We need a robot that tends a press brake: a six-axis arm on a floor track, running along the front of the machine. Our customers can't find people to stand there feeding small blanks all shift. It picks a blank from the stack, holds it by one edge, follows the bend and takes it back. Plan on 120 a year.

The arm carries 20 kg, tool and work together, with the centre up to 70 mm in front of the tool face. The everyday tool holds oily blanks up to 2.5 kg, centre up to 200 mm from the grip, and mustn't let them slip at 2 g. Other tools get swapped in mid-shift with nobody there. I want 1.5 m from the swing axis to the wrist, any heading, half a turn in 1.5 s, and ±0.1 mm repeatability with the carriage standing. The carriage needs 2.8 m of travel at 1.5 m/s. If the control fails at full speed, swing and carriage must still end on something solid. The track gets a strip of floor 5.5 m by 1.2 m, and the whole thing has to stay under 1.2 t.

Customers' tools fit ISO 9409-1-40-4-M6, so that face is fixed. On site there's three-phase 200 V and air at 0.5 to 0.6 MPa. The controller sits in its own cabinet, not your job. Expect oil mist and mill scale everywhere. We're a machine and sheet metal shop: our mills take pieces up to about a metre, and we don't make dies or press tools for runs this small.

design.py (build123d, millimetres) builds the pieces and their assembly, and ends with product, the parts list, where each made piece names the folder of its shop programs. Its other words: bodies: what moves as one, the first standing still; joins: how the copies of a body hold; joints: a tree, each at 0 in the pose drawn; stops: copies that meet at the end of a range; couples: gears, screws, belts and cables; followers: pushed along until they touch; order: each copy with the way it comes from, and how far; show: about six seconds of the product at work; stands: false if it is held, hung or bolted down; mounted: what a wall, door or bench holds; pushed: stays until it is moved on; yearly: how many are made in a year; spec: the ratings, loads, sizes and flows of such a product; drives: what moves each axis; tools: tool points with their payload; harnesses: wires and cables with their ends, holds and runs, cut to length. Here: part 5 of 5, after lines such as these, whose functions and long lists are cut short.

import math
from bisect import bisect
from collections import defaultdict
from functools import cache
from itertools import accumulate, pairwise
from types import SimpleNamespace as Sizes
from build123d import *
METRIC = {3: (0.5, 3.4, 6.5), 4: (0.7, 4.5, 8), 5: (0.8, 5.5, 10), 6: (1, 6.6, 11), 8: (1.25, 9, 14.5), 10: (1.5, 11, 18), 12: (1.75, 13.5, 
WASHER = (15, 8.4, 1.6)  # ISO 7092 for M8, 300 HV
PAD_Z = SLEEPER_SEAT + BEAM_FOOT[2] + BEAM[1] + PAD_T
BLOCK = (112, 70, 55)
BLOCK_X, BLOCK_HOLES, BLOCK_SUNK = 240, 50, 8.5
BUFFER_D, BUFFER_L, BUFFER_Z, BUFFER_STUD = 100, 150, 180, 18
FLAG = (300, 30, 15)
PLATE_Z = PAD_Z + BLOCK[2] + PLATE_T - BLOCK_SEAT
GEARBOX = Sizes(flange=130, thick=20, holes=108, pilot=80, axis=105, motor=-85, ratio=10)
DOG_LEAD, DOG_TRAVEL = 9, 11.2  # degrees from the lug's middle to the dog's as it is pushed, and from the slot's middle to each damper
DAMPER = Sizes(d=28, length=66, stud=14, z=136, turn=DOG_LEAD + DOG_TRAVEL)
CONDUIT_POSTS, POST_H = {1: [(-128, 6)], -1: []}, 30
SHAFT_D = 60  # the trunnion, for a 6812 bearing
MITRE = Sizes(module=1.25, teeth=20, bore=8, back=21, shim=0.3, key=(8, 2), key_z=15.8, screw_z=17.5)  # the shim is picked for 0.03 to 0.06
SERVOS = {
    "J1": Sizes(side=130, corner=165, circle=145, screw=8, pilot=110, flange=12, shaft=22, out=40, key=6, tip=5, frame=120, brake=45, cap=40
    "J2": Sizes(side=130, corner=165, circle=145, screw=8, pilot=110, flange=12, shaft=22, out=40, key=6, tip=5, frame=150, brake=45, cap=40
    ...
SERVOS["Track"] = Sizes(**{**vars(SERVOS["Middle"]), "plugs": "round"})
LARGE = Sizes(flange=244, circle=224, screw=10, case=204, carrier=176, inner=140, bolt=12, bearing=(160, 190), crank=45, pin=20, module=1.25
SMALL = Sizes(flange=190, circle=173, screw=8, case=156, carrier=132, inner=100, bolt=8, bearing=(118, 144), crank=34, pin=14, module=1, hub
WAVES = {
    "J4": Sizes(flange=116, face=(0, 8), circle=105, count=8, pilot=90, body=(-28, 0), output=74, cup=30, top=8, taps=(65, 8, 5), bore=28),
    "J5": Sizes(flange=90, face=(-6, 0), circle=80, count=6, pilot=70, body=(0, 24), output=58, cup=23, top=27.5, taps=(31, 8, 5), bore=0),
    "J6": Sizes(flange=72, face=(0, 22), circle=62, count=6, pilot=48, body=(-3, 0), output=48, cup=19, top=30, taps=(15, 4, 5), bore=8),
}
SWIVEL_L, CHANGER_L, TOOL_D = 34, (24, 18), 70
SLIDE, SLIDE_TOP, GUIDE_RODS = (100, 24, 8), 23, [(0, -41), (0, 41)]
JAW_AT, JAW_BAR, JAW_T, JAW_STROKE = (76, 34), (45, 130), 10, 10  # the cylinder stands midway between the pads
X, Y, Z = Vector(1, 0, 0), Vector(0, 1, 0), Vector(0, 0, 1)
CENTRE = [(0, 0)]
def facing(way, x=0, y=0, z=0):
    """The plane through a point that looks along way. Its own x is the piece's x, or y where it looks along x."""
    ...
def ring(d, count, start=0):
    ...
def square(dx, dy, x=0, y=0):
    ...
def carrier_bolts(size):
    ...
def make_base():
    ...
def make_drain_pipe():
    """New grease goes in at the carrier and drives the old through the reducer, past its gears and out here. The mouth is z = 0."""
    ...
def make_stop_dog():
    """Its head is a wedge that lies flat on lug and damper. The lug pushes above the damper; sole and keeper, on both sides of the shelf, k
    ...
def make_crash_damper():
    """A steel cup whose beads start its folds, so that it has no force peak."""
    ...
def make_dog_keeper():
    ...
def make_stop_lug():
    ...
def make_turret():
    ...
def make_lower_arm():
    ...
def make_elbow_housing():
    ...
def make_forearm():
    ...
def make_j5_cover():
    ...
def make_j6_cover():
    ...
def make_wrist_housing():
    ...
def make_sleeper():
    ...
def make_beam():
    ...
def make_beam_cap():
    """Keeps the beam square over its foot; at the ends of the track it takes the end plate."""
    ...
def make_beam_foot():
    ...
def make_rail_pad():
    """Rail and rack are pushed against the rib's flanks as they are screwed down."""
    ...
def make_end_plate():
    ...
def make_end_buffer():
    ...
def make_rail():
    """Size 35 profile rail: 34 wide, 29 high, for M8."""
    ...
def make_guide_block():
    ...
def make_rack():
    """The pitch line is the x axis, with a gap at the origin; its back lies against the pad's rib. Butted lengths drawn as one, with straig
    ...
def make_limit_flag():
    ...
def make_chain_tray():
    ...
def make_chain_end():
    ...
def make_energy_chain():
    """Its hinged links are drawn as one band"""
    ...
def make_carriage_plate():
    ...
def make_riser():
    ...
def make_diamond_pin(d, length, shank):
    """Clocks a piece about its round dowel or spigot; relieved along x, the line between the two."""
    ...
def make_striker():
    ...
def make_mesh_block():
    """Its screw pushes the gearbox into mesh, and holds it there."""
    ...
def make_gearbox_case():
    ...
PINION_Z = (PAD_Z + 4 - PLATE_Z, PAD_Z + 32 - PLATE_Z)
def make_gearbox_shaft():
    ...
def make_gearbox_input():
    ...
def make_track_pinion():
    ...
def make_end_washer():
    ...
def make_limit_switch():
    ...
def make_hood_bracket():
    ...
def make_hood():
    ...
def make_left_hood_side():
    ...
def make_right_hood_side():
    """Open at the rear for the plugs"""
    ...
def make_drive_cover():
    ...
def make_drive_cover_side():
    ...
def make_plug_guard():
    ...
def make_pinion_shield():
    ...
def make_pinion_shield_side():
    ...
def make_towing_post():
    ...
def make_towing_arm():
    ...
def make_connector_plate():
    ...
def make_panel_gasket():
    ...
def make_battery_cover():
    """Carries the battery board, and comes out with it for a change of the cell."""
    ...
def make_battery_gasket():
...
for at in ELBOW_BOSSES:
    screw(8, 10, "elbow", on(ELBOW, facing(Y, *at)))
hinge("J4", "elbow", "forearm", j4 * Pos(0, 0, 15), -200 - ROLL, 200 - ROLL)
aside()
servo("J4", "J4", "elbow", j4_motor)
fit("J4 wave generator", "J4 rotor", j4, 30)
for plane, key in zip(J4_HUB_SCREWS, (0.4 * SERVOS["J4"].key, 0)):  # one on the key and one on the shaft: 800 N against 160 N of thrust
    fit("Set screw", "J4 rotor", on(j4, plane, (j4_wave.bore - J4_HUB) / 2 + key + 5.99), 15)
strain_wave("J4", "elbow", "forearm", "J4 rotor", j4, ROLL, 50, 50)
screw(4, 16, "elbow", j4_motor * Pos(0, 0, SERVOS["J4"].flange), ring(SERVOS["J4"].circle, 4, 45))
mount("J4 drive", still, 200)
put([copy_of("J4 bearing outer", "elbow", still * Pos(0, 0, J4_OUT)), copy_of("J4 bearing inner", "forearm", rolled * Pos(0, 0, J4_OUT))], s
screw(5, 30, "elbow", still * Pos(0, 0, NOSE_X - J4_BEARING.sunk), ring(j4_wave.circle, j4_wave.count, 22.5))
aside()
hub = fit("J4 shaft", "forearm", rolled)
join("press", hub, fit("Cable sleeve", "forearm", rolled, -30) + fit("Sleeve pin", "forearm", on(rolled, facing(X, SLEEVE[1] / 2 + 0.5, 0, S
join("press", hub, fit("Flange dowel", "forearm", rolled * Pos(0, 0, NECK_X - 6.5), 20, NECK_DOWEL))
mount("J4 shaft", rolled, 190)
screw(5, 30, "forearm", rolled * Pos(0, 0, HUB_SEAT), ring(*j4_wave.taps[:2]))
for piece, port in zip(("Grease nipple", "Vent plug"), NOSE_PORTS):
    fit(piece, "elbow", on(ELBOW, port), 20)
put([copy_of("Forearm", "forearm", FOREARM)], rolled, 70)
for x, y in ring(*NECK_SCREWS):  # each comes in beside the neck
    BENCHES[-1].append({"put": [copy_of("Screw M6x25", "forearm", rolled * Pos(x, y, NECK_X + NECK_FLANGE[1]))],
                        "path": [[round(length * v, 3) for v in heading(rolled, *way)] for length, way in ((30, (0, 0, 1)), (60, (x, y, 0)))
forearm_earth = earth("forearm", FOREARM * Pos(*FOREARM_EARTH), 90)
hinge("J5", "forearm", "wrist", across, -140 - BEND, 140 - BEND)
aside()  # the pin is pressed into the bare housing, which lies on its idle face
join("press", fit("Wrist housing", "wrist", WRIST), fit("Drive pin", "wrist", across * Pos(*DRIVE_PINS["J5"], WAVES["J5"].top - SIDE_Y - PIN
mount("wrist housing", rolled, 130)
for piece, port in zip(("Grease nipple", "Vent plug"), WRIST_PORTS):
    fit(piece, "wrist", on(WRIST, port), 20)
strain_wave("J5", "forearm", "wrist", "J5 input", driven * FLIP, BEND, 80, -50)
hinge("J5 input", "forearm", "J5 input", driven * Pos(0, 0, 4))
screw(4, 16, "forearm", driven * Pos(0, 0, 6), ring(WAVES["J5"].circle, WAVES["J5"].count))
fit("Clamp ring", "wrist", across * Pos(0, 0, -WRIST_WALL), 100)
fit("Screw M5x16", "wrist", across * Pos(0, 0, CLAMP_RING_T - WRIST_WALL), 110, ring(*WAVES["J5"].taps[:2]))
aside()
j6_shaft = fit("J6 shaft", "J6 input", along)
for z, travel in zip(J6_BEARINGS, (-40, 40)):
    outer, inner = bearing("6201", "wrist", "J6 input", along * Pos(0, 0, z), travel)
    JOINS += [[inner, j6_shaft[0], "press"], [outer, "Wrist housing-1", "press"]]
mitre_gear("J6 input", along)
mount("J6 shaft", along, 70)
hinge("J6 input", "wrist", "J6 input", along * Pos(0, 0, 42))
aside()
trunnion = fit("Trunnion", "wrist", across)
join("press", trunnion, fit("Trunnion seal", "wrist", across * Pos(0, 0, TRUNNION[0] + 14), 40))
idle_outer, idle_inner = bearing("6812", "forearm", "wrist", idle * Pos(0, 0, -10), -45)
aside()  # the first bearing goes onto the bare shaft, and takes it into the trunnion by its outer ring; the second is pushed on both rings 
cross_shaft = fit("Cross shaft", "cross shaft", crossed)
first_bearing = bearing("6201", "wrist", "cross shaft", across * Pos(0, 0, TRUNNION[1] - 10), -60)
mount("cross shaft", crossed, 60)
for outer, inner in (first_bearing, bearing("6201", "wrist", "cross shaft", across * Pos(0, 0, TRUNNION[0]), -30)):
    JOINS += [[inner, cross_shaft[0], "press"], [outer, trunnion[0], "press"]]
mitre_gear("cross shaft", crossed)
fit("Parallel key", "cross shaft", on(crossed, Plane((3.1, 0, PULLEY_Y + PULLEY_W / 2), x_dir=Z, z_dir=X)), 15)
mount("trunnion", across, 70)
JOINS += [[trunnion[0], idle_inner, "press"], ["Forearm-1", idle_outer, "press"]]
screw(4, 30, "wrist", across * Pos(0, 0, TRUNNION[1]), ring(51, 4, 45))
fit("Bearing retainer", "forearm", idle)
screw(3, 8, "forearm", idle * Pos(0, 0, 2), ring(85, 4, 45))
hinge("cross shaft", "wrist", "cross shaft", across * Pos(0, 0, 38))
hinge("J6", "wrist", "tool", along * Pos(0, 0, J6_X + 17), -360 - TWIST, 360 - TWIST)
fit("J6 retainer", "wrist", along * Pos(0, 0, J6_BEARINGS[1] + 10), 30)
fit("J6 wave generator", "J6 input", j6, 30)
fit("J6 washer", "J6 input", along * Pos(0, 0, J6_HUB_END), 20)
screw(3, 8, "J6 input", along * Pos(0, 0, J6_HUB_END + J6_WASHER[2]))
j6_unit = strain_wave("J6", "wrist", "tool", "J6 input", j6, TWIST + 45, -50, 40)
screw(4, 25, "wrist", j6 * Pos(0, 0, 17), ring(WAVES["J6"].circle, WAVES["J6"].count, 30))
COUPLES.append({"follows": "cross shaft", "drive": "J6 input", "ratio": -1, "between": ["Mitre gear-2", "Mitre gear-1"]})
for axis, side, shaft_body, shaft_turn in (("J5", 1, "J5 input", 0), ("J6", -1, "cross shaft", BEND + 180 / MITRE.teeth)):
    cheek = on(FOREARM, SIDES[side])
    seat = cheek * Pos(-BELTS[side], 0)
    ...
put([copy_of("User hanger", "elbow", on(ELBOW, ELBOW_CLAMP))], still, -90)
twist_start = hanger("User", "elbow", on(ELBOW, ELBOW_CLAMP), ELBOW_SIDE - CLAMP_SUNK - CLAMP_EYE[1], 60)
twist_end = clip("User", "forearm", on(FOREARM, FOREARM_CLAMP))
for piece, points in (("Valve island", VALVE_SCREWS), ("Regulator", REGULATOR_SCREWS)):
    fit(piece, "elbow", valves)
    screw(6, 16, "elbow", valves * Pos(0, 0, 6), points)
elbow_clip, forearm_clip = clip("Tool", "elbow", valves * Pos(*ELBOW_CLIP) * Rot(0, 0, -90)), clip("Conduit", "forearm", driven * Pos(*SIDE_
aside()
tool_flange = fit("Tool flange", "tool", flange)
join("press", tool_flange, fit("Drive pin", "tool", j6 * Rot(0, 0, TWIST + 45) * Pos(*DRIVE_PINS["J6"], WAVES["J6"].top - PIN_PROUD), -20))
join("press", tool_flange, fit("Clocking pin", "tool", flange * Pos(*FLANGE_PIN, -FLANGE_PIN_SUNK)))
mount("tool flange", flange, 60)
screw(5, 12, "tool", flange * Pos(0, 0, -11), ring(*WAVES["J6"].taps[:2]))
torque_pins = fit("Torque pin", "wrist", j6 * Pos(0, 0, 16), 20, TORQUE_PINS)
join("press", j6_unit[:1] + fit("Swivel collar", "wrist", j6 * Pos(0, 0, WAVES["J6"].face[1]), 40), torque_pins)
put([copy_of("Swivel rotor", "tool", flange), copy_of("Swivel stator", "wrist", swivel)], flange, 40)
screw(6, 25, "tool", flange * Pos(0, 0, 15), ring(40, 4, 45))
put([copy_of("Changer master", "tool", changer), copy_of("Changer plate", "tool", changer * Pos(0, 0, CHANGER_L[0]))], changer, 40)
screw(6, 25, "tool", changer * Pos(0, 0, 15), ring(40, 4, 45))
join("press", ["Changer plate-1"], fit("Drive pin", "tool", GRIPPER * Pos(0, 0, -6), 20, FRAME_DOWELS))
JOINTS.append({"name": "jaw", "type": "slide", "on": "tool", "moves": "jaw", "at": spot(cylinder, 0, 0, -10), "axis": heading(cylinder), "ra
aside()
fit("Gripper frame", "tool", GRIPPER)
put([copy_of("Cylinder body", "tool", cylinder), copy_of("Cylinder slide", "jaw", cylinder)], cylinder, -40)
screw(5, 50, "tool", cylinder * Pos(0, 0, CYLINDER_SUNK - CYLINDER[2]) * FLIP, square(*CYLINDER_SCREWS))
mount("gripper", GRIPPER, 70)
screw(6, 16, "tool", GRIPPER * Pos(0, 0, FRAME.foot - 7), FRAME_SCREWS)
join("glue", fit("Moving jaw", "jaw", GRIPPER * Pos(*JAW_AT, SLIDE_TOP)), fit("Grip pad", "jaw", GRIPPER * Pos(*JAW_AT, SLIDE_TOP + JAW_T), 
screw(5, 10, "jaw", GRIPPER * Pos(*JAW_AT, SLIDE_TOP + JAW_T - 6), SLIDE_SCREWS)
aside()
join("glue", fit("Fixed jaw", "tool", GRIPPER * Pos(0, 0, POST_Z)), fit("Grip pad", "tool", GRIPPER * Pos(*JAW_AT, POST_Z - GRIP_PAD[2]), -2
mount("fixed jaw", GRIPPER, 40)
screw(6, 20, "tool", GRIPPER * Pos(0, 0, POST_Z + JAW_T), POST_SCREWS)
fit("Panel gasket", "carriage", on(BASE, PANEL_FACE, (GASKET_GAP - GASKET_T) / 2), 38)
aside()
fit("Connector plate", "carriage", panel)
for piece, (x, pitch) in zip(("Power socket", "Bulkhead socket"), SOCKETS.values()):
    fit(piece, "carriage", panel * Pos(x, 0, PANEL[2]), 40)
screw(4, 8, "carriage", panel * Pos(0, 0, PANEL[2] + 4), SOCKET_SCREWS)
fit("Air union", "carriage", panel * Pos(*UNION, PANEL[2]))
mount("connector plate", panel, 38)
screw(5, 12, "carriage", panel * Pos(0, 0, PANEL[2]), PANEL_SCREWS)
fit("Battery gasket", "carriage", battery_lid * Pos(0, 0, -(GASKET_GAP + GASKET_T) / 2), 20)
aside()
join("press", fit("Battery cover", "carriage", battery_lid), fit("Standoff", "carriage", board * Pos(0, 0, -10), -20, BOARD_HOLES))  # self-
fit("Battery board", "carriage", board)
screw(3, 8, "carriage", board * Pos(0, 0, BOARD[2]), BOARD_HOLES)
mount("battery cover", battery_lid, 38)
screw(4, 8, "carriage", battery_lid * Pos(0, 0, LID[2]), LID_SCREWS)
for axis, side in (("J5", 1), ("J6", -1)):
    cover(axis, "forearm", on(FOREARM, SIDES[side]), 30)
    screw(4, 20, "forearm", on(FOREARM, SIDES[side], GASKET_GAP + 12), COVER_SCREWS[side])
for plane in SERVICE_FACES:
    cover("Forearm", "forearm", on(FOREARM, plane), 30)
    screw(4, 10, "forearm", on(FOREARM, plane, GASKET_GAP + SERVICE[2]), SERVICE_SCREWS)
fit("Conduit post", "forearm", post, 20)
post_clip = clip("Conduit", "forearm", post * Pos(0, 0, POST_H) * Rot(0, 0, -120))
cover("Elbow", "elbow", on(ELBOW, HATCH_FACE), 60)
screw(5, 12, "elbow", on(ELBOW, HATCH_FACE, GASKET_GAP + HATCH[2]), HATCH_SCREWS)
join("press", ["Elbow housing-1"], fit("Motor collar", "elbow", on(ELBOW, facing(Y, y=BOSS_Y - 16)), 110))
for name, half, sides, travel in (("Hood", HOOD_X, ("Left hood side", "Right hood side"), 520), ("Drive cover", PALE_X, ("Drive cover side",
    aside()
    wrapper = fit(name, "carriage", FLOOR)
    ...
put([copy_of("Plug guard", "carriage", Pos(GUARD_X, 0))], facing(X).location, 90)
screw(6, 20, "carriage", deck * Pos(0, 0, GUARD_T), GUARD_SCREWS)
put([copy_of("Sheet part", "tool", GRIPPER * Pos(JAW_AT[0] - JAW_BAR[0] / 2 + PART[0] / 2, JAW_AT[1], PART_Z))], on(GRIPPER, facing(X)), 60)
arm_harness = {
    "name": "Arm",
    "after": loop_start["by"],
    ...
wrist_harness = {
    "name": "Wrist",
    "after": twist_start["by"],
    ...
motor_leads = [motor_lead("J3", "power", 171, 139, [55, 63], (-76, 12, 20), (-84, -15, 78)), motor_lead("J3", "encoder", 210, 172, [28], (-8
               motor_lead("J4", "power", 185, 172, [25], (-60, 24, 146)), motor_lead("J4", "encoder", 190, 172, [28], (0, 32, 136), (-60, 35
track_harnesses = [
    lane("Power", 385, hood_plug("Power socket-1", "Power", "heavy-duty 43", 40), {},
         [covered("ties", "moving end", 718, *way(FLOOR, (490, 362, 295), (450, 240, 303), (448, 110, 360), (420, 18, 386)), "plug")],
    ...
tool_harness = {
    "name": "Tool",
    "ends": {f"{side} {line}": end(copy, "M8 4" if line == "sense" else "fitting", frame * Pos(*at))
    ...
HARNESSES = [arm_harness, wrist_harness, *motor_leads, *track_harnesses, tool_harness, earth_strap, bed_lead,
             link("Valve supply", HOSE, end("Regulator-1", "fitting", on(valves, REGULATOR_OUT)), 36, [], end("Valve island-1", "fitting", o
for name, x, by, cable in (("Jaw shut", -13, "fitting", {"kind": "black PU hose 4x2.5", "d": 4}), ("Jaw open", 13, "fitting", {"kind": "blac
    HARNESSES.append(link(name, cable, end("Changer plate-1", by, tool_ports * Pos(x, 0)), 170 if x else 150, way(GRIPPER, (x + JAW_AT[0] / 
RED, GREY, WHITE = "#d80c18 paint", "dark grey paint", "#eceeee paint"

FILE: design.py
MOTOR_NAMES = {
    "J1": "AC servo motor 200 V 1.3 kW, 8.3 N m, 10.7 A, to 4200 rpm, 130 flange, oil seal, 24 V brake, absolute encoder",
    "J2": "AC servo motor 200 V 2 kW, 11.5 N m, 16.7 A, to 4200 rpm, 130 flange, oil seal, 24 V brake, absolute encoder",
    "Middle": "AC servo motor 200 V 1.3 kW, 4.1 N m, 7 A, to 5000 rpm, 90 flange, oil seal, 24 V brake, absolute encoder, flying leads",
    "Track": "AC servo motor 200 V 1.3 kW, 4.1 N m, 7 A, to 5000 rpm, 90 flange, oil seal, 24 V brake, absolute encoder, M17 and M12 sockets",
    "J4": "hollow-shaft AC servo motor 200 V 400 W, 1.3 N m, to 5000 rpm, oil seal, 24 V brake, absolute encoder, flying leads",
    "Wrist": "AC servo motor 200 V 200 W, 0.64 N m, to 6000 rpm, 60 flange, 24 V brake, absolute encoder",
}

REDUCER_NAMES = {
    "J1": "two-stage cycloidal reducer, 1225 N m, 40 pins, crank gears of 54 teeth",
    "J2": "two-stage cycloidal reducer, 1225 N m, 40 pins, crank gears of 56 teeth",
    "J3": "two-stage cycloidal reducer, 412 N m, 40 pins, crank gears of 52 teeth",
    "J4": "hollow strain wave reducer, size 25, 50:1, 51 N m, peak 127, sealed, with grease ways, for an outside bearing",
    "J5": "high-torque hat-type strain wave reducer, size 20, 80:1, 44 N m, peak 96, with input shaft and crossed roller bearing",
    "J6": "strain wave reducer, size 17, 50:1, with crossed roller bearing",
}
J4_RING = "sealed crossed roller bearing 55 x 120 x 15, with fixing holes in both rings"
TRACK_GEARBOX = "right-angle planetary gearbox 10:1, 120 N m, 3 arcmin, with slotted flange"
TRACK_CHAIN = "energy chain, 150 x 43 inside, radius 125, 40 links, with separators, end brackets and strain relief"
TOOL_SWIVEL = "rotary feed-through for ISO 9409-1-40, four air ways and four slip rings, ported through its face"
TOOL_CHANGER = "self-locking tool changer for 20 kg, robot half with lock sensor, and tool half, passing two air ways and four contacts"
TOOL_CYLINDER = "guided compact air cylinder, bore 63, stroke 12, with position switch, and pilot-operated check valve with hand vent on its closing port"


def unit(name, finish, grams, threads=None, **more):
    return {"bought": name, "finish": finish, "grams": grams, **({"threads": threads} if threads else {}), **more}


def female(plane, points, size, depth):
    return [{"male": False, "d": size, "pitch": METRIC[size][0], "from": spot(plane.location, *point, 0), "to": spot(plane.location, *point, -depth)} for point in points]


def male(size, length, pitch=None):
    return [{"male": True, "d": size, "pitch": pitch or METRIC[size][0], "from": [0, 0, 0], "to": [0, 0, -length]}]


def shaft_thread(kind):
    m = SERVOS[kind]
    return female(facing(-Z, z=-m.out), CENTRE, m.tip, m.out - 17)


def output_threads(joint):
    w = WAVES[joint]
    return female(facing(Z, z=w.top), ring(*w.taps[:2]), w.taps[2], 9.6)


def drive(axis, rated, peak, speed, **more):
    return {"joint": axis, "by": [MOTORS[axis].stator, MOTORS[axis].rotor], "rated": rated, "peak": peak, "speed": speed, "brake": True, **more}


if __name__ == "__main__":
    assembly = Compound(children=[
        *[place * make_sleeper() for place in PLACES["Sleeper"]],  # Sleeper
        *[place * make_beam() for place in PLACES["Beam"]],  # Beam
        *[place * make_beam_cap() for place in PLACES["Beam cap"]],  # Beam cap
        *[place * make_beam_foot() for place in PLACES["Beam foot"]],  # Beam foot
        *[place * make_rail_pad() for place in PLACES["Rail pad"]],  # Rail pad
        *[place * make_end_plate() for place in PLACES["End plate"]],  # End plate
        *[place * make_nut(16, 24, 14.8) for place in PLACES["Lock nut"]],  # Lock nut
        *[place * make_earth_stud() for place in PLACES["Earth stud"]],  # Earth stud
        *[place * make_rail() for place in PLACES["Rail"]],  # Rail
        *[place * make_guide_block() for place in PLACES["Guide block"]],  # Guide block
        *[place * make_rack() for place in PLACES["Rack"]],  # Rack
        *[place * make_limit_flag() for place in PLACES["Limit flag"]],  # Limit flag
        *[place * make_end_buffer() for place in PLACES["End buffer"]],  # End buffer
        *[place * make_chain_tray() for place in PLACES["Chain tray"]],  # Chain tray
        *[place * make_chain_end() for place in PLACES["Chain end"]],  # Chain end
        *[place * make_carriage_plate() for place in PLACES["Carriage plate"]],  # Carriage plate
        *[place * make_striker() for place in PLACES["Striker"]],  # Striker
        *[place * make_riser() for place in PLACES["Riser"]],  # Riser
        *[place * make_dowel(10, 20) for place in PLACES["Base dowel"]],  # Base dowel
        *[place * make_diamond_pin(10, 20, 11) for place in PLACES["Diamond pin"]],  # Diamond pin
        *[place * make_gearbox_case() for place in PLACES["Gearbox case"]],  # Gearbox case
        *[place * make_gearbox_shaft() for place in PLACES["Gearbox shaft"]],  # Gearbox shaft
        *[place * make_gearbox_input() for place in PLACES["Gearbox input"]],  # Gearbox input
        *[place * make_track_pinion() for place in PLACES["Track pinion"]],  # Track pinion
        *[place * make_end_washer() for place in PLACES["End washer"]],  # End washer
        *[place * make_mesh_block() for place in PLACES["Mesh block"]],  # Mesh block
        *[place * make_nut(8, 13, 6.8) for place in PLACES["Mesh nut"]],  # Mesh nut
        *[place * make_ring(*WASHER) for place in PLACES["Hard washer"]],  # Hard washer
        *[place * make_stator("Middle") for place in PLACES["Middle motor stator"]],  # Middle motor stator
        *[place * make_brake("Middle") for place in PLACES["Middle motor brake"]],  # Middle motor brake
        *[place * make_encoder("Middle") for place in PLACES["Middle motor encoder"]],  # Middle motor encoder
        *[place * make_rotor("Middle") for place in PLACES["Middle motor rotor"]],  # Middle motor rotor
        *[place * make_stator("Track") for place in PLACES["Track motor stator"]],  # Track motor stator
        *[place * make_brake("Track") for place in PLACES["Track motor brake"]],  # Track motor brake
        *[place * make_encoder("Track") for place in PLACES["Track motor encoder"]],  # Track motor encoder
        *[place * make_rotor("Track") for place in PLACES["Track motor rotor"]],  # Track motor rotor
        *[place * make_pinion_shield() for place in PLACES["Pinion shield"]],  # Pinion shield
        *[place * make_pinion_shield_side() for place in PLACES["Pinion shield side"]],  # Pinion shield side
        *[place * make_limit_switch() for place in PLACES["Limit switch"]],  # Limit switch
        *[place * make_towing_post() for place in PLACES["Towing post"]],  # Towing post
        *[place * make_towing_arm() for place in PLACES["Towing arm"]],  # Towing arm
        *[place * make_energy_chain() for place in PLACES["Energy chain"]],  # Energy chain
        *[place * make_hood_bracket() for place in PLACES["Hood bracket"]],  # Hood bracket
        *[place * make_base() for place in PLACES["Base"]],  # Base
        *[place * make_drain_pipe() for place in PLACES["Drain pipe"]],  # Drain pipe
        *[place * make_stop_dog() for place in PLACES["Stop dog"]],  # Stop dog
        *[place * make_crash_damper() for place in PLACES["Crash damper"]],  # Crash damper
        *[place * make_dog_keeper() for place in PLACES["Dog keeper"]],  # Dog keeper
        *[place * make_clip("Conduit") for place in PLACES["Conduit clip"]],  # Conduit clip
        *[place * make_clip("Carriage") for place in PLACES["Carriage clip"]],  # Carriage clip
        *[place * make_clip("Loop") for place in PLACES["Loop clip"]],  # Loop clip
        *[place * make_clip("Loop", NUT_H) for place in PLACES["Loop hanger"]],  # Loop hanger
        *[place * make_clip("User", NUT_H) for place in PLACES["User hanger"]],  # User hanger
        *[place * make_clip("User") for place in PLACES["User clip"]],  # User clip
        *[place * make_reducer_case("J1") for place in PLACES["J1 reducer case"]],  # J1 reducer case
        *[place * make_reducer_carrier("J1") for place in PLACES["J1 reducer carrier"]],  # J1 reducer carrier
        *[place * make_lip_seal(LARGE.carrier, LARGE.bearing[1], 5.5) for place in PLACES["J1 lip seal"]],  # J1 lip seal
        *[place * make_main_bearing("J1") for place in PLACES["J1 main bearing"]],  # J1 main bearing
        *[place * make_cycloid_disc("J1") for place in PLACES["J1 cycloid disc"]],  # J1 cycloid disc
        *[place * make_crank("J1") for place in PLACES["J1 crank"]],  # J1 crank
        *[place * make_o_ring(199, 2.65) for place in PLACES["Large O-ring"]],  # Large O-ring
        *[place * make_turret() for place in PLACES["Turret"]],  # Turret
        *[place * make_stop_lug() for place in PLACES["Stop lug"]],  # Stop lug
        *[place * make_stator("J1") for place in PLACES["J1 motor stator"]],  # J1 motor stator
        *[place * make_brake("J1") for place in PLACES["J1 motor brake"]],  # J1 motor brake
        *[place * make_encoder("J1") for place in PLACES["J1 motor encoder"]],  # J1 motor encoder
        *[place * make_rotor("J1") for place in PLACES["J1 motor rotor"]],  # J1 motor rotor
        *[place * make_j1_pinion() for place in PLACES["J1 pinion"]],  # J1 pinion
        *[place * make_grease_nipple() for place in PLACES["Grease nipple"]],  # Grease nipple
        *[place * make_vent_plug() for place in PLACES["Vent plug"]],  # Vent plug
        *[place * make_clip("Arm") for place in PLACES["Arm clip"]],  # Arm clip
        *[place * make_clip("Tool") for place in PLACES["Tool clip"]],  # Tool clip
        *[place * make_saddle() for place in PLACES["Saddle"]],  # Saddle
        *[place * make_turret_horn() for place in PLACES["Turret horn"]],  # Turret horn
        *[place * make_elbow_horn() for place in PLACES["Elbow horn"]],  # Elbow horn
        *[place * make_stop_bush() for place in PLACES["Stop bush"]],  # Stop bush
        *[place * make_stop_pad() for place in PLACES["Stop pad"]],  # Stop pad
        *[place * make_lower_arm() for place in PLACES["Lower arm"]],  # Lower arm
        *[place * make_reducer_case("J2") for place in PLACES["J2 reducer case"]],  # J2 reducer case
        *[place * make_reducer_carrier("J2") for place in PLACES["J2 reducer carrier"]],  # J2 reducer carrier
        *[place * make_lip_seal(LARGE.carrier, LARGE.bearing[1], 5.5) for place in PLACES["J2 lip seal"]],  # J2 lip seal
        *[place * make_main_bearing("J2") for place in PLACES["J2 main bearing"]],  # J2 main bearing
        *[place * make_cycloid_disc("J2") for place in PLACES["J2 cycloid disc"]],  # J2 cycloid disc
        *[place * make_crank("J2") for place in PLACES["J2 crank"]],  # J2 crank
        *[place * make_reducer_case("J3") for place in PLACES["J3 reducer case"]],  # J3 reducer case
        *[place * make_reducer_carrier("J3") for place in PLACES["J3 reducer carrier"]],  # J3 reducer carrier
        *[place * make_lip_seal(SMALL.carrier, SMALL.bearing[1], 5.5) for place in PLACES["J3 lip seal"]],  # J3 lip seal
        *[place * make_main_bearing("J3") for place in PLACES["J3 main bearing"]],  # J3 main bearing
        *[place * make_cycloid_disc("J3") for place in PLACES["J3 cycloid disc"]],  # J3 cycloid disc
        *[place * make_crank("J3") for place in PLACES["J3 crank"]],  # J3 crank
        *[place * make_o_ring(151, 2.65) for place in PLACES["Small O-ring"]],  # Small O-ring
        *[place * make_stator("J2") for place in PLACES["J2 motor stator"]],  # J2 motor stator
        *[place * make_brake("J2") for place in PLACES["J2 motor brake"]],  # J2 motor brake
        *[place * make_encoder("J2") for place in PLACES["J2 motor encoder"]],  # J2 motor encoder
        *[place * make_rotor("J2") for place in PLACES["J2 motor rotor"]],  # J2 motor rotor
        *[place * make_j2_pinion() for place in PLACES["J2 pinion"]],  # J2 pinion
        *[place * make_elbow_housing() for place in PLACES["Elbow housing"]],  # Elbow housing
        *[place * make_dowel(8, 16) for place in PLACES["Elbow dowel"]],  # Elbow dowel
        *[place * make_j3_pinion() for place in PLACES["J3 pinion"]],  # J3 pinion
        *[place * make_hub_cap() for place in PLACES["Hub cap"]],  # Hub cap
        *[place * make_gland("Arm") for place in PLACES["Arm gland"]],  # Arm gland
        *[place * make_gland("User") for place in PLACES["User gland"]],  # User gland
        *[place * make_turret_gland() for place in PLACES["Turret gland"]],  # Turret gland
        *[place * make_circular_spline("J4") for place in PLACES["J4 circular spline"]],  # J4 circular spline
        *[place * make_flexspline("J4") for place in PLACES["J4 flexspline"]],  # J4 flexspline
        *[place * make_wave_generator("J4") for place in PLACES["J4 wave generator"]],  # J4 wave generator
        *[place * make_stator("J4") for place in PLACES["J4 motor stator"]],  # J4 motor stator
        *[place * make_brake("J4") for place in PLACES["J4 motor brake"]],  # J4 motor brake
        *[place * make_encoder("J4") for place in PLACES["J4 motor encoder"]],  # J4 motor encoder
        *[place * make_rotor("J4") for place in PLACES["J4 motor rotor"]],  # J4 motor rotor
        *[place * make_j4_shaft() for place in PLACES["J4 shaft"]],  # J4 shaft
        *[place * make_cable_sleeve() for place in PLACES["Cable sleeve"]],  # Cable sleeve
        *[place * make_dowel(4, 16) for place in PLACES["Sleeve pin"]],  # Sleeve pin
        *[place * make_j4_bearing_outer() for place in PLACES["J4 bearing outer"]],  # J4 bearing outer
        *[place * make_j4_bearing_inner() for place in PLACES["J4 bearing inner"]],  # J4 bearing inner
        *[place * make_output_ring("J4") for place in PLACES["J4 lip seal"]],  # J4 lip seal
        *[place * make_ring(78, 66.04, 10) for place in PLACES["Bearing 6812 outer"]],  # Bearing 6812 outer
        *[place * make_ring(66, SHAFT_D, 10) for place in PLACES["Bearing 6812 inner"]],  # Bearing 6812 inner
        *[place * make_forearm() for place in PLACES["Forearm"]],  # Forearm
        *[place * make_forearm_gasket() for place in PLACES["Forearm gasket"]],  # Forearm gasket
        *[place * make_forearm_cover() for place in PLACES["Forearm cover"]],  # Forearm cover
        *[place * make_wrist_housing() for place in PLACES["Wrist housing"]],  # Wrist housing
        *[place * make_circular_spline("J5") for place in PLACES["J5 circular spline"]],  # J5 circular spline
        *[place * make_output_ring("J5") for place in PLACES["J5 crossed roller"]],  # J5 crossed roller
        *[place * make_flexspline("J5") for place in PLACES["J5 flexspline"]],  # J5 flexspline
        *[place * make_wave_generator("J5") for place in PLACES["J5 wave generator"]],  # J5 wave generator
        *[place * make_clamp_ring() for place in PLACES["Clamp ring"]],  # Clamp ring
        *[place * make_bearing_retainer() for place in PLACES["Bearing retainer"]],  # Bearing retainer

        *[place * make_j6_shaft() for place in PLACES["J6 shaft"]],  # J6 shaft
        *[place * make_ring(32, 18.44, 10) for place in PLACES["Bearing 6201 outer"]],  # Bearing 6201 outer
        *[place * make_ring(18.4, 12, 10) for place in PLACES["Bearing 6201 inner"]],  # Bearing 6201 inner
        *[place * make_mitre_gear() for place in PLACES["Mitre gear"]],  # Mitre gear
        *[place * make_parallel_key(*MITRE.key) for place in PLACES["Mitre key"]],  # Mitre key
        *[place * make_ring(14, MITRE.bore + 0.1, MITRE.shim) for place in PLACES["Mitre shim"]],  # Mitre shim
        *[place * make_set_screw() for place in PLACES["Set screw"]],  # Set screw
        *[place * make_trunnion() for place in PLACES["Trunnion"]],  # Trunnion
        *[place * make_lip_seal(12, 28, 7) for place in PLACES["Trunnion seal"]],  # Trunnion seal
        *[place * make_cross_shaft() for place in PLACES["Cross shaft"]],  # Cross shaft
        *[place * make_parallel_key(10, 4) for place in PLACES["Parallel key"]],  # Parallel key
        *[place * make_circular_spline("J6") for place in PLACES["J6 circular spline"]],  # J6 circular spline
        *[place * make_output_ring("J6") for place in PLACES["J6 crossed roller"]],  # J6 crossed roller
        *[place * make_flexspline("J6") for place in PLACES["J6 flexspline"]],  # J6 flexspline
        *[place * make_wave_generator("J6") for place in PLACES["J6 wave generator"]],  # J6 wave generator
        *[place * make_j6_washer() for place in PLACES["J6 washer"]],  # J6 washer
        *[place * make_j6_retainer() for place in PLACES["J6 retainer"]],  # J6 retainer
        *[place * make_motor_plate() for place in PLACES["Motor plate"]],  # Motor plate
        *[place * make_stator("Wrist") for place in PLACES["Wrist motor stator"]],  # Wrist motor stator
        *[place * make_brake("Wrist") for place in PLACES["Wrist motor brake"]],  # Wrist motor brake
        *[place * make_encoder("Wrist") for place in PLACES["Wrist motor encoder"]],  # Wrist motor encoder
        *[place * make_rotor("Wrist") for place in PLACES["Wrist motor rotor"]],  # Wrist motor rotor
        *[place * make_pulley() for place in PLACES["Pulley"]],  # Pulley
        *[place * make_belt(1) for place in PLACES["J5 belt"]],  # J5 belt
        *[place * make_belt(-1) for place in PLACES["J6 belt"]],  # J6 belt
        *[place * make_valve_island() for place in PLACES["Valve island"]],  # Valve island
        *[place * make_regulator() for place in PLACES["Regulator"]],  # Regulator
        *[place * make_dowel(5, 12) for place in PLACES["Drive pin"]],  # Drive pin
        *[place * make_tool_flange() for place in PLACES["Tool flange"]],  # Tool flange
        *[place * make_dowel(6, 14) for place in PLACES["Flange dowel"]],  # Flange dowel
        *[place * make_diamond_pin(6, 14, FLANGE_PIN_SUNK) for place in PLACES["Clocking pin"]],  # Clocking pin
        *[place * make_dowel(3, 40) for place in PLACES["Torque pin"]],  # Torque pin
        *[place * make_swivel_collar() for place in PLACES["Swivel collar"]],  # Swivel collar
        *[place * make_swivel_rotor() for place in PLACES["Swivel rotor"]],  # Swivel rotor
        *[place * make_swivel_stator() for place in PLACES["Swivel stator"]],  # Swivel stator
        *[place * make_changer_master() for place in PLACES["Changer master"]],  # Changer master
        *[place * make_changer_plate() for place in PLACES["Changer plate"]],  # Changer plate
        *[place * make_gripper_frame() for place in PLACES["Gripper frame"]],  # Gripper frame
        *[place * make_cylinder_body() for place in PLACES["Cylinder body"]],  # Cylinder body
        *[place * make_cylinder_slide() for place in PLACES["Cylinder slide"]],  # Cylinder slide
        *[place * make_moving_jaw() for place in PLACES["Moving jaw"]],  # Moving jaw
        *[place * make_grip_pad() for place in PLACES["Grip pad"]],  # Grip pad
        *[place * make_fixed_jaw() for place in PLACES["Fixed jaw"]],  # Fixed jaw
        *[place * make_connector_plate() for place in PLACES["Connector plate"]],  # Connector plate
        *[place * make_panel_gasket() for place in PLACES["Panel gasket"]],  # Panel gasket
        *[place * make_standoff() for place in PLACES["Standoff"]],  # Standoff
        *[place * make_bulkhead_socket("Signal") for place in PLACES["Bulkhead socket"]],  # Bulkhead socket
        *[place * make_bulkhead_socket("Power") for place in PLACES["Power socket"]],  # Power socket
        *[place * make_air_union() for place in PLACES["Air union"]],  # Air union
        *[place * make_battery_board() for place in PLACES["Battery board"]],  # Battery board
        *[place * make_battery_gasket() for place in PLACES["Battery gasket"]],  # Battery gasket
        *[place * make_battery_cover() for place in PLACES["Battery cover"]],  # Battery cover
        *[place * make_j5_gasket() for place in PLACES["J5 gasket"]],  # J5 gasket
        *[place * make_j5_cover() for place in PLACES["J5 cover"]],  # J5 cover
        *[place * make_j6_gasket() for place in PLACES["J6 gasket"]],  # J6 gasket
        *[place * make_j6_cover() for place in PLACES["J6 cover"]],  # J6 cover
        *[place * make_conduit_post() for place in PLACES["Conduit post"]],  # Conduit post
        *[place * make_elbow_gasket() for place in PLACES["Elbow gasket"]],  # Elbow gasket
        *[place * make_elbow_cover() for place in PLACES["Elbow cover"]],  # Elbow cover
        *[place * make_motor_collar() for place in PLACES["Motor collar"]],  # Motor collar
        *[place * make_hood() for place in PLACES["Hood"]],  # Hood
        *[place * make_left_hood_side() for place in PLACES["Left hood side"]],  # Left hood side
        *[place * make_right_hood_side() for place in PLACES["Right hood side"]],  # Right hood side
        *[place * make_drive_cover() for place in PLACES["Drive cover"]],  # Drive cover
        *[place * make_drive_cover_side() for place in PLACES["Drive cover side"]],  # Drive cover side
        *[place * make_plug_guard() for place in PLACES["Plug guard"]],  # Plug guard
        *[place * make_sheet_part() for place in PLACES["Sheet part"]],  # Sheet part
        *[place * make_screw(3, 8) for place in PLACES["Screw M3x8"]],  # Screw M3x8
        *[place * make_screw(4, 8) for place in PLACES["Screw M4x8"]],  # Screw M4x8
        *[place * make_screw(4, 10) for place in PLACES["Screw M4x10"]],  # Screw M4x10
        *[place * make_screw(4, 12) for place in PLACES["Screw M4x12"]],  # Screw M4x12
        *[place * make_screw(4, 16) for place in PLACES["Screw M4x16"]],  # Screw M4x16
        *[place * make_screw(4, 20) for place in PLACES["Screw M4x20"]],  # Screw M4x20
        *[place * make_screw(4, 25) for place in PLACES["Screw M4x25"]],  # Screw M4x25
        *[place * make_screw(4, 30) for place in PLACES["Screw M4x30"]],  # Screw M4x30
        *[place * make_screw(5, 8) for place in PLACES["Screw M5x8"]],  # Screw M5x8
        *[place * make_screw(5, 10) for place in PLACES["Screw M5x10"]],  # Screw M5x10
        *[place * make_screw(5, 12) for place in PLACES["Screw M5x12"]],  # Screw M5x12
        *[place * make_screw(5, 16) for place in PLACES["Screw M5x16"]],  # Screw M5x16
        *[place * make_screw(5, 20) for place in PLACES["Screw M5x20"]],  # Screw M5x20
        *[place * make_screw(5, 30) for place in PLACES["Screw M5x30"]],  # Screw M5x30
        *[place * make_screw(5, 50) for place in PLACES["Screw M5x50"]],  # Screw M5x50
        *[place * make_screw(5, 80) for place in PLACES["Screw M5x80"]],  # Screw M5x80
        *[place * make_screw(6, 10) for place in PLACES["Screw M6x10"]],  # Screw M6x10
        *[place * make_screw(6, 12) for place in PLACES["Screw M6x12"]],  # Screw M6x12
        *[place * make_screw(6, 16) for place in PLACES["Screw M6x16"]],  # Screw M6x16
        *[place * make_screw(6, 20) for place in PLACES["Screw M6x20"]],  # Screw M6x20
        *[place * make_screw(6, 25) for place in PLACES["Screw M6x25"]],  # Screw M6x25
        *[place * make_screw(6, 35) for place in PLACES["Screw M6x35"]],  # Screw M6x35
        *[place * make_screw(6, 60) for place in PLACES["Screw M6x60"]],  # Screw M6x60
        *[place * make_screw(8, 10) for place in PLACES["Screw M8x10"]],  # Screw M8x10
        *[place * make_screw(8, 16) for place in PLACES["Screw M8x16"]],  # Screw M8x16
        *[place * make_screw(8, 25) for place in PLACES["Screw M8x25"]],  # Screw M8x25
        *[place * make_screw(8, 30) for place in PLACES["Screw M8x30"]],  # Screw M8x30
        *[place * make_screw(8, 35) for place in PLACES["Screw M8x35"]],  # Screw M8x35
        *[place * make_screw(8, 90) for place in PLACES["Screw M8x90"]],  # Screw M8x90
        *[place * make_screw(10, 35) for place in PLACES["Screw M10x35"]],  # Screw M10x35
        *[place * make_screw(10, 40) for place in PLACES["Screw M10x40"]],  # Screw M10x40
        *[place * make_screw(12, 35) for place in PLACES["Screw M12x35"]],  # Screw M12x35
        *[place * make_screw(12, 60) for place in PLACES["Screw M12x60"]],  # Screw M12x60
        *[place * make_screw(16, 50) for place in PLACES["Screw M16x50"]],  # Screw M16x50
        *[place * make_screw(16, 80) for place in PLACES["Screw M16x80"]],  # Screw M16x80
        *[place * make_screw(16, 100) for place in PLACES["Screw M16x100"]],  # Screw M16x100
    ])

product = {
    "name": "Press brake tending robot on a floor track",
    "yearly": 120,
    "pieces": {
        "Sleeper": {"folder": "sleeper", "material": "mild steel S235", "finish": GREY},
        "Beam": {"folder": "beam", "material": "mild steel S235", "finish": GREY},
        "Beam cap": {"folder": "beam_cap", "material": "mild steel S235", "finish": GREY},
        "Beam foot": {"folder": "beam_foot", "material": "mild steel S235", "finish": GREY},
        "Rail pad": {"folder": "rail_pad", "material": "mild steel S235", "finish": GREY},
        "End plate": {"folder": "end_plate", "material": "mild steel S235", "finish": GREY},
        "Lock nut": {"bought": "ISO4032 M16"},
        "Earth stud": unit("earthing stud M8 to M6, with toothed collar and nut", "brass", 18, male(8, 10)),
        "Rail": unit("profile rail, size 35, 4400 long", "steel", 27700),
        "Guide block": unit("ball guide block, size 35, with wipers", "steel", 1450, female(facing(Z, z=BLOCK[2]), square(BLOCK_HOLES, BLOCK_HOLES), 8, 14)),
        "Rack": unit("hardened and ground rack, module 3, 30 x 30, cut to 410 teeth", "steel", 23500),
        "Limit flag": {"folder": "limit_flag", "material": "mild steel S235", "finish": "zinc steel"},
        "End buffer": unit("cellular polyurethane buffer 100 x 150 with M12 stud, 1000 J", "black rubber", 800, male(12, BUFFER_STUD)),
        "Chain tray": {"folder": "chain_tray", "material": "aluminium 6061-T6", "finish": "aluminium"},
        "Chain end": unit(TRACK_CHAIN, "black plastic", 260, material="PA6-GF30"),
        "Carriage plate": {"folder": "carriage_plate", "material": "mild steel S235", "finish": GREY},
        "Striker": {"folder": "striker", "material": "mild steel S235", "finish": GREY},
        "Riser": {"folder": "riser", "material": "mild steel S235", "finish": GREY},
        "Base dowel": {"bought": "ISO2338 10x20"},
        "Diamond pin": unit("hardened diamond locating pin 10 x 20, press shank p6", "steel", 10),
        "Gearbox case": unit(TRACK_GEARBOX, "dark grey paint", 5200, female(facing(-X, GEARBOX.motor, 0, GEARBOX.axis), ring(SERVOS["Middle"].circle, 4), 6, 15)),
        "Gearbox shaft": unit(TRACK_GEARBOX, "steel", 2400, female(facing(-Z, z=PINION_Z[0] + 1), CENTRE, 8, 22)),
        "Gearbox input": unit(TRACK_GEARBOX, "steel", 400),
        "Track pinion": {"folder": "track_pinion", "material": "case-hardening steel 16MnCr5", "finish": "blackened steel"},
        "End washer": {"folder": "end_washer", "material": "mild steel S235", "finish": "zinc steel"},
        "Mesh block": {"folder": "mesh_block", "material": "mild steel S235", "finish": "zinc steel"},
        "Mesh nut": {"bought": "ISO4032 M8"},
        "Hard washer": unit("hardened washer ISO 7092, 8, 300 HV", "blackened steel", 1.5),
        "Middle motor stator": unit(MOTOR_NAMES["Middle"], "black paint", 2970),
        "Middle motor brake": unit(MOTOR_NAMES["Middle"], "black paint", 970),
        "Middle motor encoder": unit(MOTOR_NAMES["Middle"], "black plastic", 220),
        "Middle motor rotor": unit(MOTOR_NAMES["Middle"], "steel", 1240, shaft_thread("Middle")),
        "Track motor stator": unit(MOTOR_NAMES["Track"], "black paint", 2970),
        "Track motor brake": unit(MOTOR_NAMES["Track"], "black paint", 970),
        "Track motor encoder": unit(MOTOR_NAMES["Track"], "black plastic", 220),
        "Track motor rotor": unit(MOTOR_NAMES["Track"], "steel", 1240, shaft_thread("Track")),
        "Pinion shield": {"folder": "pinion_shield", "material": "steel DC01", "finish": GREY},
        "Pinion shield side": {"folder": "pinion_shield_side", "material": "steel DC01", "finish": GREY},
        "Limit switch": unit("inductive proximity switch M12 x 1, long barrel, 4 mm range, 24 V, normally closed", "steel", 45, male(12, PLATE_Z - PAD_Z - FLAG[2] - 2, 1)),
        "Towing post": {"folder": "towing_post", "material": "mild steel S235", "finish": GREY},
        "Towing arm": {"folder": "towing_arm", "material": "mild steel S235", "finish": GREY},
        "Energy chain": unit(TRACK_CHAIN, "black plastic", 5000, material="PA6-GF30", flexible=True),  # it bends at the pins of stiff links
        "Hood bracket": {"folder": "hood_bracket", "material": "mild steel S235", "finish": "zinc steel"},
        "Base": {"folder": "base", "material": "ductile iron", "finish": RED},
        "Drain pipe": {"folder": "drain_pipe", "material": "mild steel S235", "finish": "blackened steel"},
        "Stop dog": {"folder": "stop_dog", "material": "alloy steel 42CrMo4", "finish": "blackened steel"},
        "Crash damper": unit("single-use steel crash damper 28 x 66 with M8 stud, 28 kN over 40 mm, 1120 J", "zinc steel", 115, male(8, DAMPER.stud)),
        "Dog keeper": {"folder": "dog_keeper", "material": "mild steel S235", "finish": RED},
        "Conduit clip": unit("rubber-lined P-clip, 42 mm", "black plastic", 32),
        "Carriage clip": unit("rubber-lined P-clip, 20 mm", "black plastic", 20),
        "Loop clip": unit("rubber-lined P-clip, 26 mm", "black plastic", 21),
        "Loop hanger": unit("rubber-lined P-clip, 26 mm, with captive M6 nut", "black plastic", 24, female(facing(-Z), CENTRE, 6, NUT_H)),
        "User hanger": unit("rubber-lined P-clip, 11 mm, with captive M6 nut", "black plastic", 16, female(facing(-Z), CENTRE, 6, NUT_H)),
        "User clip": unit("rubber-lined P-clip, 11 mm", "black plastic", 13),

        "J1 reducer case": unit(REDUCER_NAMES["J1"], RED, 4500),
        "J1 reducer carrier": unit(REDUCER_NAMES["J1"], "steel", 6200, female(Plane.XY, carrier_bolts(LARGE), LARGE.bolt, 22)),
        "J1 lip seal": unit(REDUCER_NAMES["J1"], "black rubber", 25),
        "J1 main bearing": unit(REDUCER_NAMES["J1"], "steel", 650),
        "J1 cycloid disc": unit(REDUCER_NAMES["J1"], "steel", 1650),
        "J1 crank": unit(REDUCER_NAMES["J1"], "steel", 560),
        "Large O-ring": {"bought": "ORING 199x2.65"},
        "Turret": {"folder": "turret", "material": "ductile iron", "finish": RED},
        "Stop lug": {"folder": "stop_lug", "material": "steel C45", "finish": RED},
        "J1 motor stator": unit(MOTOR_NAMES["J1"], "black paint", 5280),
        "J1 motor brake": unit(MOTOR_NAMES["J1"], "black paint", 1730),
        "J1 motor encoder": unit(MOTOR_NAMES["J1"], "black plastic", 380),
        "J1 motor rotor": unit(MOTOR_NAMES["J1"], "steel", 2210, shaft_thread("J1")),
        "J1 pinion": {"folder": "j1_pinion", "material": "case-hardening steel 16MnCr5", "finish": "steel"},
        "Grease nipple": unit("grease nipple DIN 71412 A, M8 x 1", "zinc steel", 5, male(8, 6, 1)),
        "Vent plug": unit("screw plug DIN 908, M8 x 1", "zinc steel", 5, male(8, 8, 1)),
        "Arm clip": unit("rubber-lined P-clip, 20 mm", "black plastic", 20),
        "Tool clip": unit("rubber-lined P-clip, 17 mm", "black plastic", 18),
        "Saddle": unit("rubber-lined two-screw cable saddle, 20 mm", "black plastic", 22, material="PA6"),
        "Turret horn": {"folder": "turret_horn", "material": "mild steel S235", "finish": RED},
        "Elbow horn": {"folder": "elbow_horn", "material": "mild steel S235", "finish": RED},
        "Stop bush": {"folder": "stop_bush", "material": "alloy steel 42CrMo4", "finish": "blackened steel"},
        "Stop pad": unit("urethane tube 52 x 32, 50 long", "black rubber", 78, material="TPU"),
        "Lower arm": {"folder": "lower_arm", "material": "ductile iron", "finish": RED},
        "J2 reducer case": unit(REDUCER_NAMES["J2"], RED, 4500),
        "J2 reducer carrier": unit(REDUCER_NAMES["J2"], "steel", 6200, female(Plane.XY, carrier_bolts(LARGE), LARGE.bolt, 22)),
        "J2 lip seal": unit(REDUCER_NAMES["J2"], "black rubber", 25),
        "J2 main bearing": unit(REDUCER_NAMES["J2"], "steel", 650),
        "J2 cycloid disc": unit(REDUCER_NAMES["J2"], "steel", 1650),
        "J2 crank": unit(REDUCER_NAMES["J2"], "steel", 560),
        "J3 reducer case": unit(REDUCER_NAMES["J3"], RED, 2600),
        "J3 reducer carrier": unit(REDUCER_NAMES["J3"], "steel", 3400, female(Plane.XY, carrier_bolts(SMALL), SMALL.bolt, 22)),
        "J3 lip seal": unit(REDUCER_NAMES["J3"], "black rubber", 15),
        "J3 main bearing": unit(REDUCER_NAMES["J3"], "steel", 420),
        "J3 cycloid disc": unit(REDUCER_NAMES["J3"], "steel", 850),
        "J3 crank": unit(REDUCER_NAMES["J3"], "steel", 300),
        "Small O-ring": {"bought": "ORING 151x2.65"},
        "J2 motor stator": unit(MOTOR_NAMES["J2"], "black paint", 6600),
        "J2 motor brake": unit(MOTOR_NAMES["J2"], "black paint", 2160),
        "J2 motor encoder": unit(MOTOR_NAMES["J2"], "black plastic", 480),
        "J2 motor rotor": unit(MOTOR_NAMES["J2"], "steel", 2760, shaft_thread("J2")),
        "J2 pinion": {"folder": "j2_pinion", "material": "case-hardening steel 16MnCr5", "finish": "steel"},
        "Elbow housing": {"folder": "elbow_housing", "material": "aluminium A356", "finish": RED},
        "Elbow dowel": {"bought": "ISO2338 8x16"},
        "J3 pinion": {"folder": "j3_pinion", "material": "case-hardening steel 16MnCr5", "finish": "steel"},
        "Hub cap": {"folder": "hub_cap", "material": "aluminium 6061-T6", "finish": RED},
        "Arm gland": unit("split cable gland M32 x 1.5 for 20 mm", "black plastic", 22, male(32, 8, 1.5), material="PA6"),
        "User gland": unit("split cable gland M25 x 1.5 for 11 mm", "black plastic", 14, male(25, 8, 1.5), material="PA6"),
        "Turret gland": unit("split flange gland for 26 mm, with seal, IP54", "black plastic", 45, material="PA6"),
        "J4 circular spline": unit(REDUCER_NAMES["J4"], "steel", 720, female(facing(-Z, z=WAVES["J4"].body[0]), ring(SERVOS["J4"].circle, 4, 45), 4, 12)),
        "J4 flexspline": unit(REDUCER_NAMES["J4"], "steel", 380, output_threads("J4")),
        "J4 wave generator": unit(REDUCER_NAMES["J4"], "steel", 180, [thread for plane in J4_HUB_SCREWS for thread in female(plane, CENTRE, 4, 6)]),
        "J4 motor stator": unit(MOTOR_NAMES["J4"], "black paint", 1100),
        "J4 motor brake": unit(MOTOR_NAMES["J4"], "black paint", 360),
        "J4 motor encoder": unit(MOTOR_NAMES["J4"], "black plastic", 80),
        "J4 motor rotor": unit(MOTOR_NAMES["J4"], "steel", 460),
        "J4 shaft": {"folder": "j4_shaft", "material": "steel C45", "finish": RED},
        "Cable sleeve": {"folder": "cable_sleeve", "material": "acetal (POM)", "finish": "white plastic"},
        "Sleeve pin": {"bought": "ISO2338 4x16"},
        "J4 bearing outer": unit(J4_RING, "steel", 600),
        "J4 bearing inner": unit(J4_RING, "steel", 360),
        "J4 lip seal": unit(REDUCER_NAMES["J4"], "black rubber", 15),
        "Bearing 6812 outer": unit("ball bearing 6812-2RS, 60 x 78 x 10", "steel", 70),
        "Bearing 6812 inner": unit("ball bearing 6812-2RS, 60 x 78 x 10", "steel", 36),
        "Forearm": {"folder": "forearm", "material": "aluminium A356", "finish": RED},
        "Forearm gasket": {"folder": "forearm_gasket", "material": "rubber NBR", "finish": "black rubber"},
        "Forearm cover": {"folder": "forearm_cover", "material": "steel DC01", "finish": RED},
        "Wrist housing": {"folder": "wrist_housing", "material": "aluminium A356", "finish": RED},
        "J5 circular spline": unit(REDUCER_NAMES["J5"], "steel", 540),
        "J5 crossed roller": unit(REDUCER_NAMES["J5"], "steel", 35),
        "J5 flexspline": unit(REDUCER_NAMES["J5"], "steel", 250, output_threads("J5")),
        "J5 wave generator": unit(REDUCER_NAMES["J5"], "steel", 70),
        "Clamp ring": {"folder": "clamp_ring", "material": "steel C45", "finish": "blackened steel"},
        "Bearing retainer": {"folder": "bearing_retainer", "material": "steel DC01", "finish": "zinc steel"},
        "J6 shaft": {"folder": "j6_shaft", "material": "alloy steel 42CrMo4", "finish": "steel"},
        "Bearing 6201 outer": {"bought": "BEARING 6201"},
        "Bearing 6201 inner": {"bought": "BEARING 6201"},
        "Mitre gear": unit("hardened and ground mitre gear, module 1.25, 20 teeth, bore 8 with keyway", "steel", 26, female(facing(X, 10, 0, MITRE.screw_z), CENTRE, 4, 5.2)),
        "Mitre key": unit("parallel key DIN 6885 A 2 x 2 x 8", "steel", 0.3),
        "Mitre shim": unit("shim ring DIN 988, 8 x 14 x 0.3", "steel", 0.3),
        "Set screw": {"bought": "ISO4026 M4x6"},
        "Trunnion": {"folder": "trunnion", "material": "steel C45", "finish": "blackened steel"},
        "Trunnion seal": unit("shaft seal 12 x 28 x 7", "black rubber", 6, material="rubber NBR"),
        "Cross shaft": {"folder": "cross_shaft", "material": "alloy steel 42CrMo4", "finish": "steel"},
        "Parallel key": unit("parallel key DIN 6885 A 4 x 4 x 10", "steel", 1),
        "J6 circular spline": unit(REDUCER_NAMES["J6"], "steel", 380),
        "J6 crossed roller": unit(REDUCER_NAMES["J6"], "steel", 35),
        "J6 flexspline": unit(REDUCER_NAMES["J6"], "steel", 210, output_threads("J6")),
        "J6 wave generator": unit(REDUCER_NAMES["J6"], "steel", 55),
        "J6 washer": {"folder": "j6_washer", "material": "steel DC01", "finish": "blackened steel"},
        "J6 retainer": {"folder": "j6_retainer", "material": "steel DC01", "finish": "blackened steel"},
        "Motor plate": {"folder": "motor_plate", "material": "mild steel S235", "finish": "zinc steel"},
        "Wrist motor stator": unit(MOTOR_NAMES["Wrist"], "black paint", 720),
        "Wrist motor brake": unit(MOTOR_NAMES["Wrist"], "black paint", 230),
        "Wrist motor encoder": unit(MOTOR_NAMES["Wrist"], "black plastic", 50),
        "Wrist motor rotor": unit(MOTOR_NAMES["Wrist"], "steel", 300),
        "Pulley": {"folder": "pulley", "material": "aluminium 6061-T6", "finish": "aluminium"},
        "J5 belt": unit("toothed belt HTD 500-5M-9", "black rubber", 18, material="rubber CR"),
        "J6 belt": unit("toothed belt HTD 750-5M-9", "black rubber", 27, material="rubber CR"),
        "Valve island": unit("valve island, four 5/2 valves with check valves, 24 V 4 W, D-sub 25", "black plastic", 520),
        "Regulator": unit("air regulator with gauge, 0.6 MPa", "black plastic", 220),
        "Drive pin": {"bought": "ISO2338 5x12"},
        "Tool flange": {"folder": "tool_flange", "material": "alloy steel 42CrMo4", "finish": "blackened steel"},
        "Flange dowel": {"bought": "ISO2338 6x14"},
        "Clocking pin": unit("hardened diamond locating pin 6 x 14, press shank p6", "steel", 3),
        "Torque pin": unit("hardened dowel pin ISO 8734, 3 m6 x 40", "steel", 2),
        "Swivel collar": {"folder": "swivel_collar", "material": "aluminium 6061-T6", "finish": "aluminium"},
        "Swivel rotor": unit(TOOL_SWIVEL, "aluminium", 230, female(facing(Z, z=SWIVEL_L), ring(40, 4), 6, 12)),
        "Swivel stator": unit(TOOL_SWIVEL, "black paint", 170),
        "Changer master": unit(TOOL_CHANGER, "black paint", 330),
        "Changer plate": unit(TOOL_CHANGER, "aluminium", 170, female(facing(Z, z=CHANGER_L[1]), ring(50, 4), 6, 14)),
        "Gripper frame": {"folder": "gripper_frame", "material": "aluminium 6061-T6", "finish": "black anodised aluminium"},
        "Cylinder body": unit(TOOL_CYLINDER, "aluminium", 800),
        "Cylinder slide": unit(TOOL_CYLINDER, "steel", 420, female(facing(Z, z=SLIDE_TOP), SLIDE_SCREWS, 5, 8)),
        "Moving jaw": {"folder": "moving_jaw", "material": "mild steel S235", "finish": "blackened steel"},
        "Grip pad": {"folder": "grip_pad", "material": "rubber NBR", "finish": "black rubber"},
        "Fixed jaw": {"folder": "fixed_jaw", "material": "mild steel S235", "finish": "blackened steel"},
        "Connector plate": {"folder": "connector_plate", "material": "mild steel S235", "finish": RED},
        "Panel gasket": {"folder": "panel_gasket", "material": "rubber NBR", "finish": "black rubber"},
        "Standoff": {"bought": "STANDOFF M3x10"},
        "Bulkhead socket": unit("heavy-duty bulkhead socket, size 10 B, EMC housing, three modules of 25 crimp contacts, 50 V 4 A", "grey paint", 160),
        "Power socket": unit("heavy-duty bulkhead socket, size 16 B, EMC housing, 400 V: 12 crimp contacts of 40 A, 30 of 10 A, and leading earth contact", "grey paint", 260),
        "Air union": unit("push-in bulkhead union for 6 mm hose, M12 x 1", "steel", 18, male(12, 14, 1)),
        "Battery board": {"folder": "battery_board", "material": "FR4", "finish": "green plastic"},
        "Battery gasket": {"folder": "battery_gasket", "material": "rubber NBR", "finish": "black rubber"},
        "Battery cover": {"folder": "battery_cover", "material": "steel DC01", "finish": RED},
        "J5 gasket": {"folder": "j5_gasket", "material": "rubber NBR", "finish": "black rubber"},
        "J5 cover": {"folder": "j5_cover", "material": "aluminium A356", "finish": RED},
        "J6 gasket": {"folder": "j6_gasket", "material": "rubber NBR", "finish": "black rubber"},
        "J6 cover": {"folder": "j6_cover", "material": "aluminium A356", "finish": RED},
        "Conduit post": unit("hexagon spacer M6 x 30, male and female", "blackened steel", 24, male(6, 9) + female(facing(Z, z=POST_H), CENTRE, 6, 14)),
        "Elbow gasket": {"folder": "elbow_gasket", "material": "rubber NBR", "finish": "black rubber"},
        "Elbow cover": {"folder": "elbow_cover", "material": "steel DC01", "finish": RED},
        "Motor collar": {"folder": "motor_collar", "material": "foam", "finish": "black rubber"},
        "Hood": {"folder": "hood", "material": "steel DC01", "finish": RED},
        "Left hood side": {"folder": "left_hood_side", "material": "steel DC01", "finish": RED},
        "Right hood side": {"folder": "right_hood_side", "material": "steel DC01", "finish": RED},
        "Drive cover": {"folder": "drive_cover", "material": "steel DC01", "finish": WHITE},
        "Drive cover side": {"folder": "drive_cover_side", "material": "steel DC01", "finish": WHITE},
        "Plug guard": {"folder": "plug_guard", "material": "mild steel S235", "finish": RED},
        "Sheet part": unit("steel sheet 240 x 130 x 1.5, the work", "#4a4f52 paint", 367, prop=True),
        "Screw M3x8": {"bought": "ISO4762 M3x8"},
        "Screw M4x8": {"bought": "ISO4762 M4x8"},
        "Screw M4x10": {"bought": "ISO4762 M4x10"},
        "Screw M4x12": {"bought": "ISO4762 M4x12"},
        "Screw M4x16": {"bought": "ISO4762 M4x16"},
        "Screw M4x20": {"bought": "ISO4762 M4x20"},
        "Screw M4x25": {"bought": "ISO4762 M4x25"},
        "Screw M4x30": {"bought": "ISO4762 M4x30"},
        "Screw M5x8": {"bought": "ISO4762 M5x8"},
        "Screw M5x10": {"bought": "ISO4762 M5x10"},
        "Screw M5x12": {"bought": "ISO4762 M5x12"},
        "Screw M5x16": {"bought": "ISO4762 M5x16"},
        "Screw M5x20": {"bought": "ISO4762 M5x20"},
        "Screw M5x30": {"bought": "ISO4762 M5x30"},
        "Screw M5x50": {"bought": "ISO4762 M5x50"},
        "Screw M5x80": {"bought": "ISO4762 M5x80"},
        "Screw M6x10": {"bought": "ISO4762 M6x10"},
        "Screw M6x12": {"bought": "ISO4762 M6x12"},
        "Screw M6x16": {"bought": "ISO4762 M6x16"},
        "Screw M6x20": {"bought": "ISO4762 M6x20"},
        "Screw M6x25": {"bought": "ISO4762 M6x25"},
        "Screw M6x35": {"bought": "ISO4762 M6x35"},
        "Screw M6x60": {"bought": "ISO4762 M6x60"},
        "Screw M8x10": {"bought": "ISO4762 M8x10"},
        "Screw M8x16": {"bought": "ISO4762 M8x16"},
        "Screw M8x25": {"bought": "ISO4762 M8x25"},
        "Screw M8x30": {"bought": "ISO4762 M8x30"},
        "Screw M8x35": {"bought": "ISO4762 M8x35"},
        "Screw M8x90": {"bought": "ISO4762 M8x90"},
        "Screw M10x35": {"bought": "ISO4762 M10x35"},
        "Screw M10x40": {"bought": "ISO4762 M10x40"},
        "Screw M12x35": {"bought": "ISO4762 M12x35"},
        "Screw M12x60": {"bought": "ISO4762 M12x60"},
        "Screw M16x50": {"bought": "ISO4762 M16x50"},
        "Screw M16x80": {"bought": "ISO4762 M16x80"},
        "Screw M16x100": {"bought": "ISO4762 M16x100"},
    },
    "bodies": dict(BODIES),
    "joins": JOINS,
    "joints": JOINTS,
    "couples": COUPLES,
    "followers": [{"joint": "stop dog", "between": ["Stop dog-1", "Stop lug-1"], "pushed": True}],

    "stops": [{"joint": "stop dog", "at": at, "between": ["Stop dog-1", damper]} for at, damper in zip((-DOG_TRAVEL, DOG_TRAVEL), dampers)],
    "drives": [  # motor torque x ratio x 0.8, within the reducer's own rating
        drive("track", 900, 2700, 1500),
        drive("J1", 790, 1500, 197),
        drive("J2", 1225, 2700, 175),
        drive("J3", 412, 1030, 187),
        drive("J4", 50, 125, 400),
        drive("J5", 40, 96, 400),
        drive("J6", 21, 44, 600, **{"with": "J5"}),
        {"joint": "jaw", "by": ["Cylinder body-1", "Cylinder slide-1"], "rated": 1558, "peak": 1870, "speed": 100},  # at 0.5 and 0.6 MPa
    ],
    "tools": [{"on": "Tool flange-1", "at": spot(FLANGE), "payload_kg": 20}],
    "harnesses": HARNESSES,
    "order": BENCHES[0],
    "show": [
        {"move": {"J2": -3, "J3": 8, "J4": 18, "J5": -8, "J6": -12}, "seconds": 0.8},
        {"move": {"J1": 30, "J2": -14, "J3": 22, "J4": 0, "J5": 0, "J6": 90}, "seconds": 1},
        {"move": {"track": -1650, "J1": 125, "J2": 0, "J3": 20, "J4": -62, "J5": -127, "J6": 180}, "seconds": 1.5},
        {"move": {"J2": 32, "J3": 26, "J5": -101}, "seconds": 0.8},
        {"move": {"jaw": -JAW_STROKE}, "seconds": 0.3},
        {"move": {"jaw": 0}, "seconds": 0.3},
        {"move": {"J2": -5, "J3": 20}, "seconds": 0.6},
        {"move": {"track": 0, "J1": 0, "J2": 0, "J3": 0, "J4": 0, "J5": 0, "J6": 0}, "seconds": 1.6},
    ],
    "stands": False,
    "mounted": sleepers,
    "spec": {
        "grams": 268000 + 640000,  # the arm's own mass, and an estimate for track, carriage and tool
        "volts": 200,
        "watts": 2000,
        "loads": [{"on": "Tool flange-1", "newtons": 400, "way": [0, 0, -1], "at": spot(FLANGE)}],  # the payload at 2 g
        "mates": [["Tool flange-1", "PCD 40"]],
    },
}
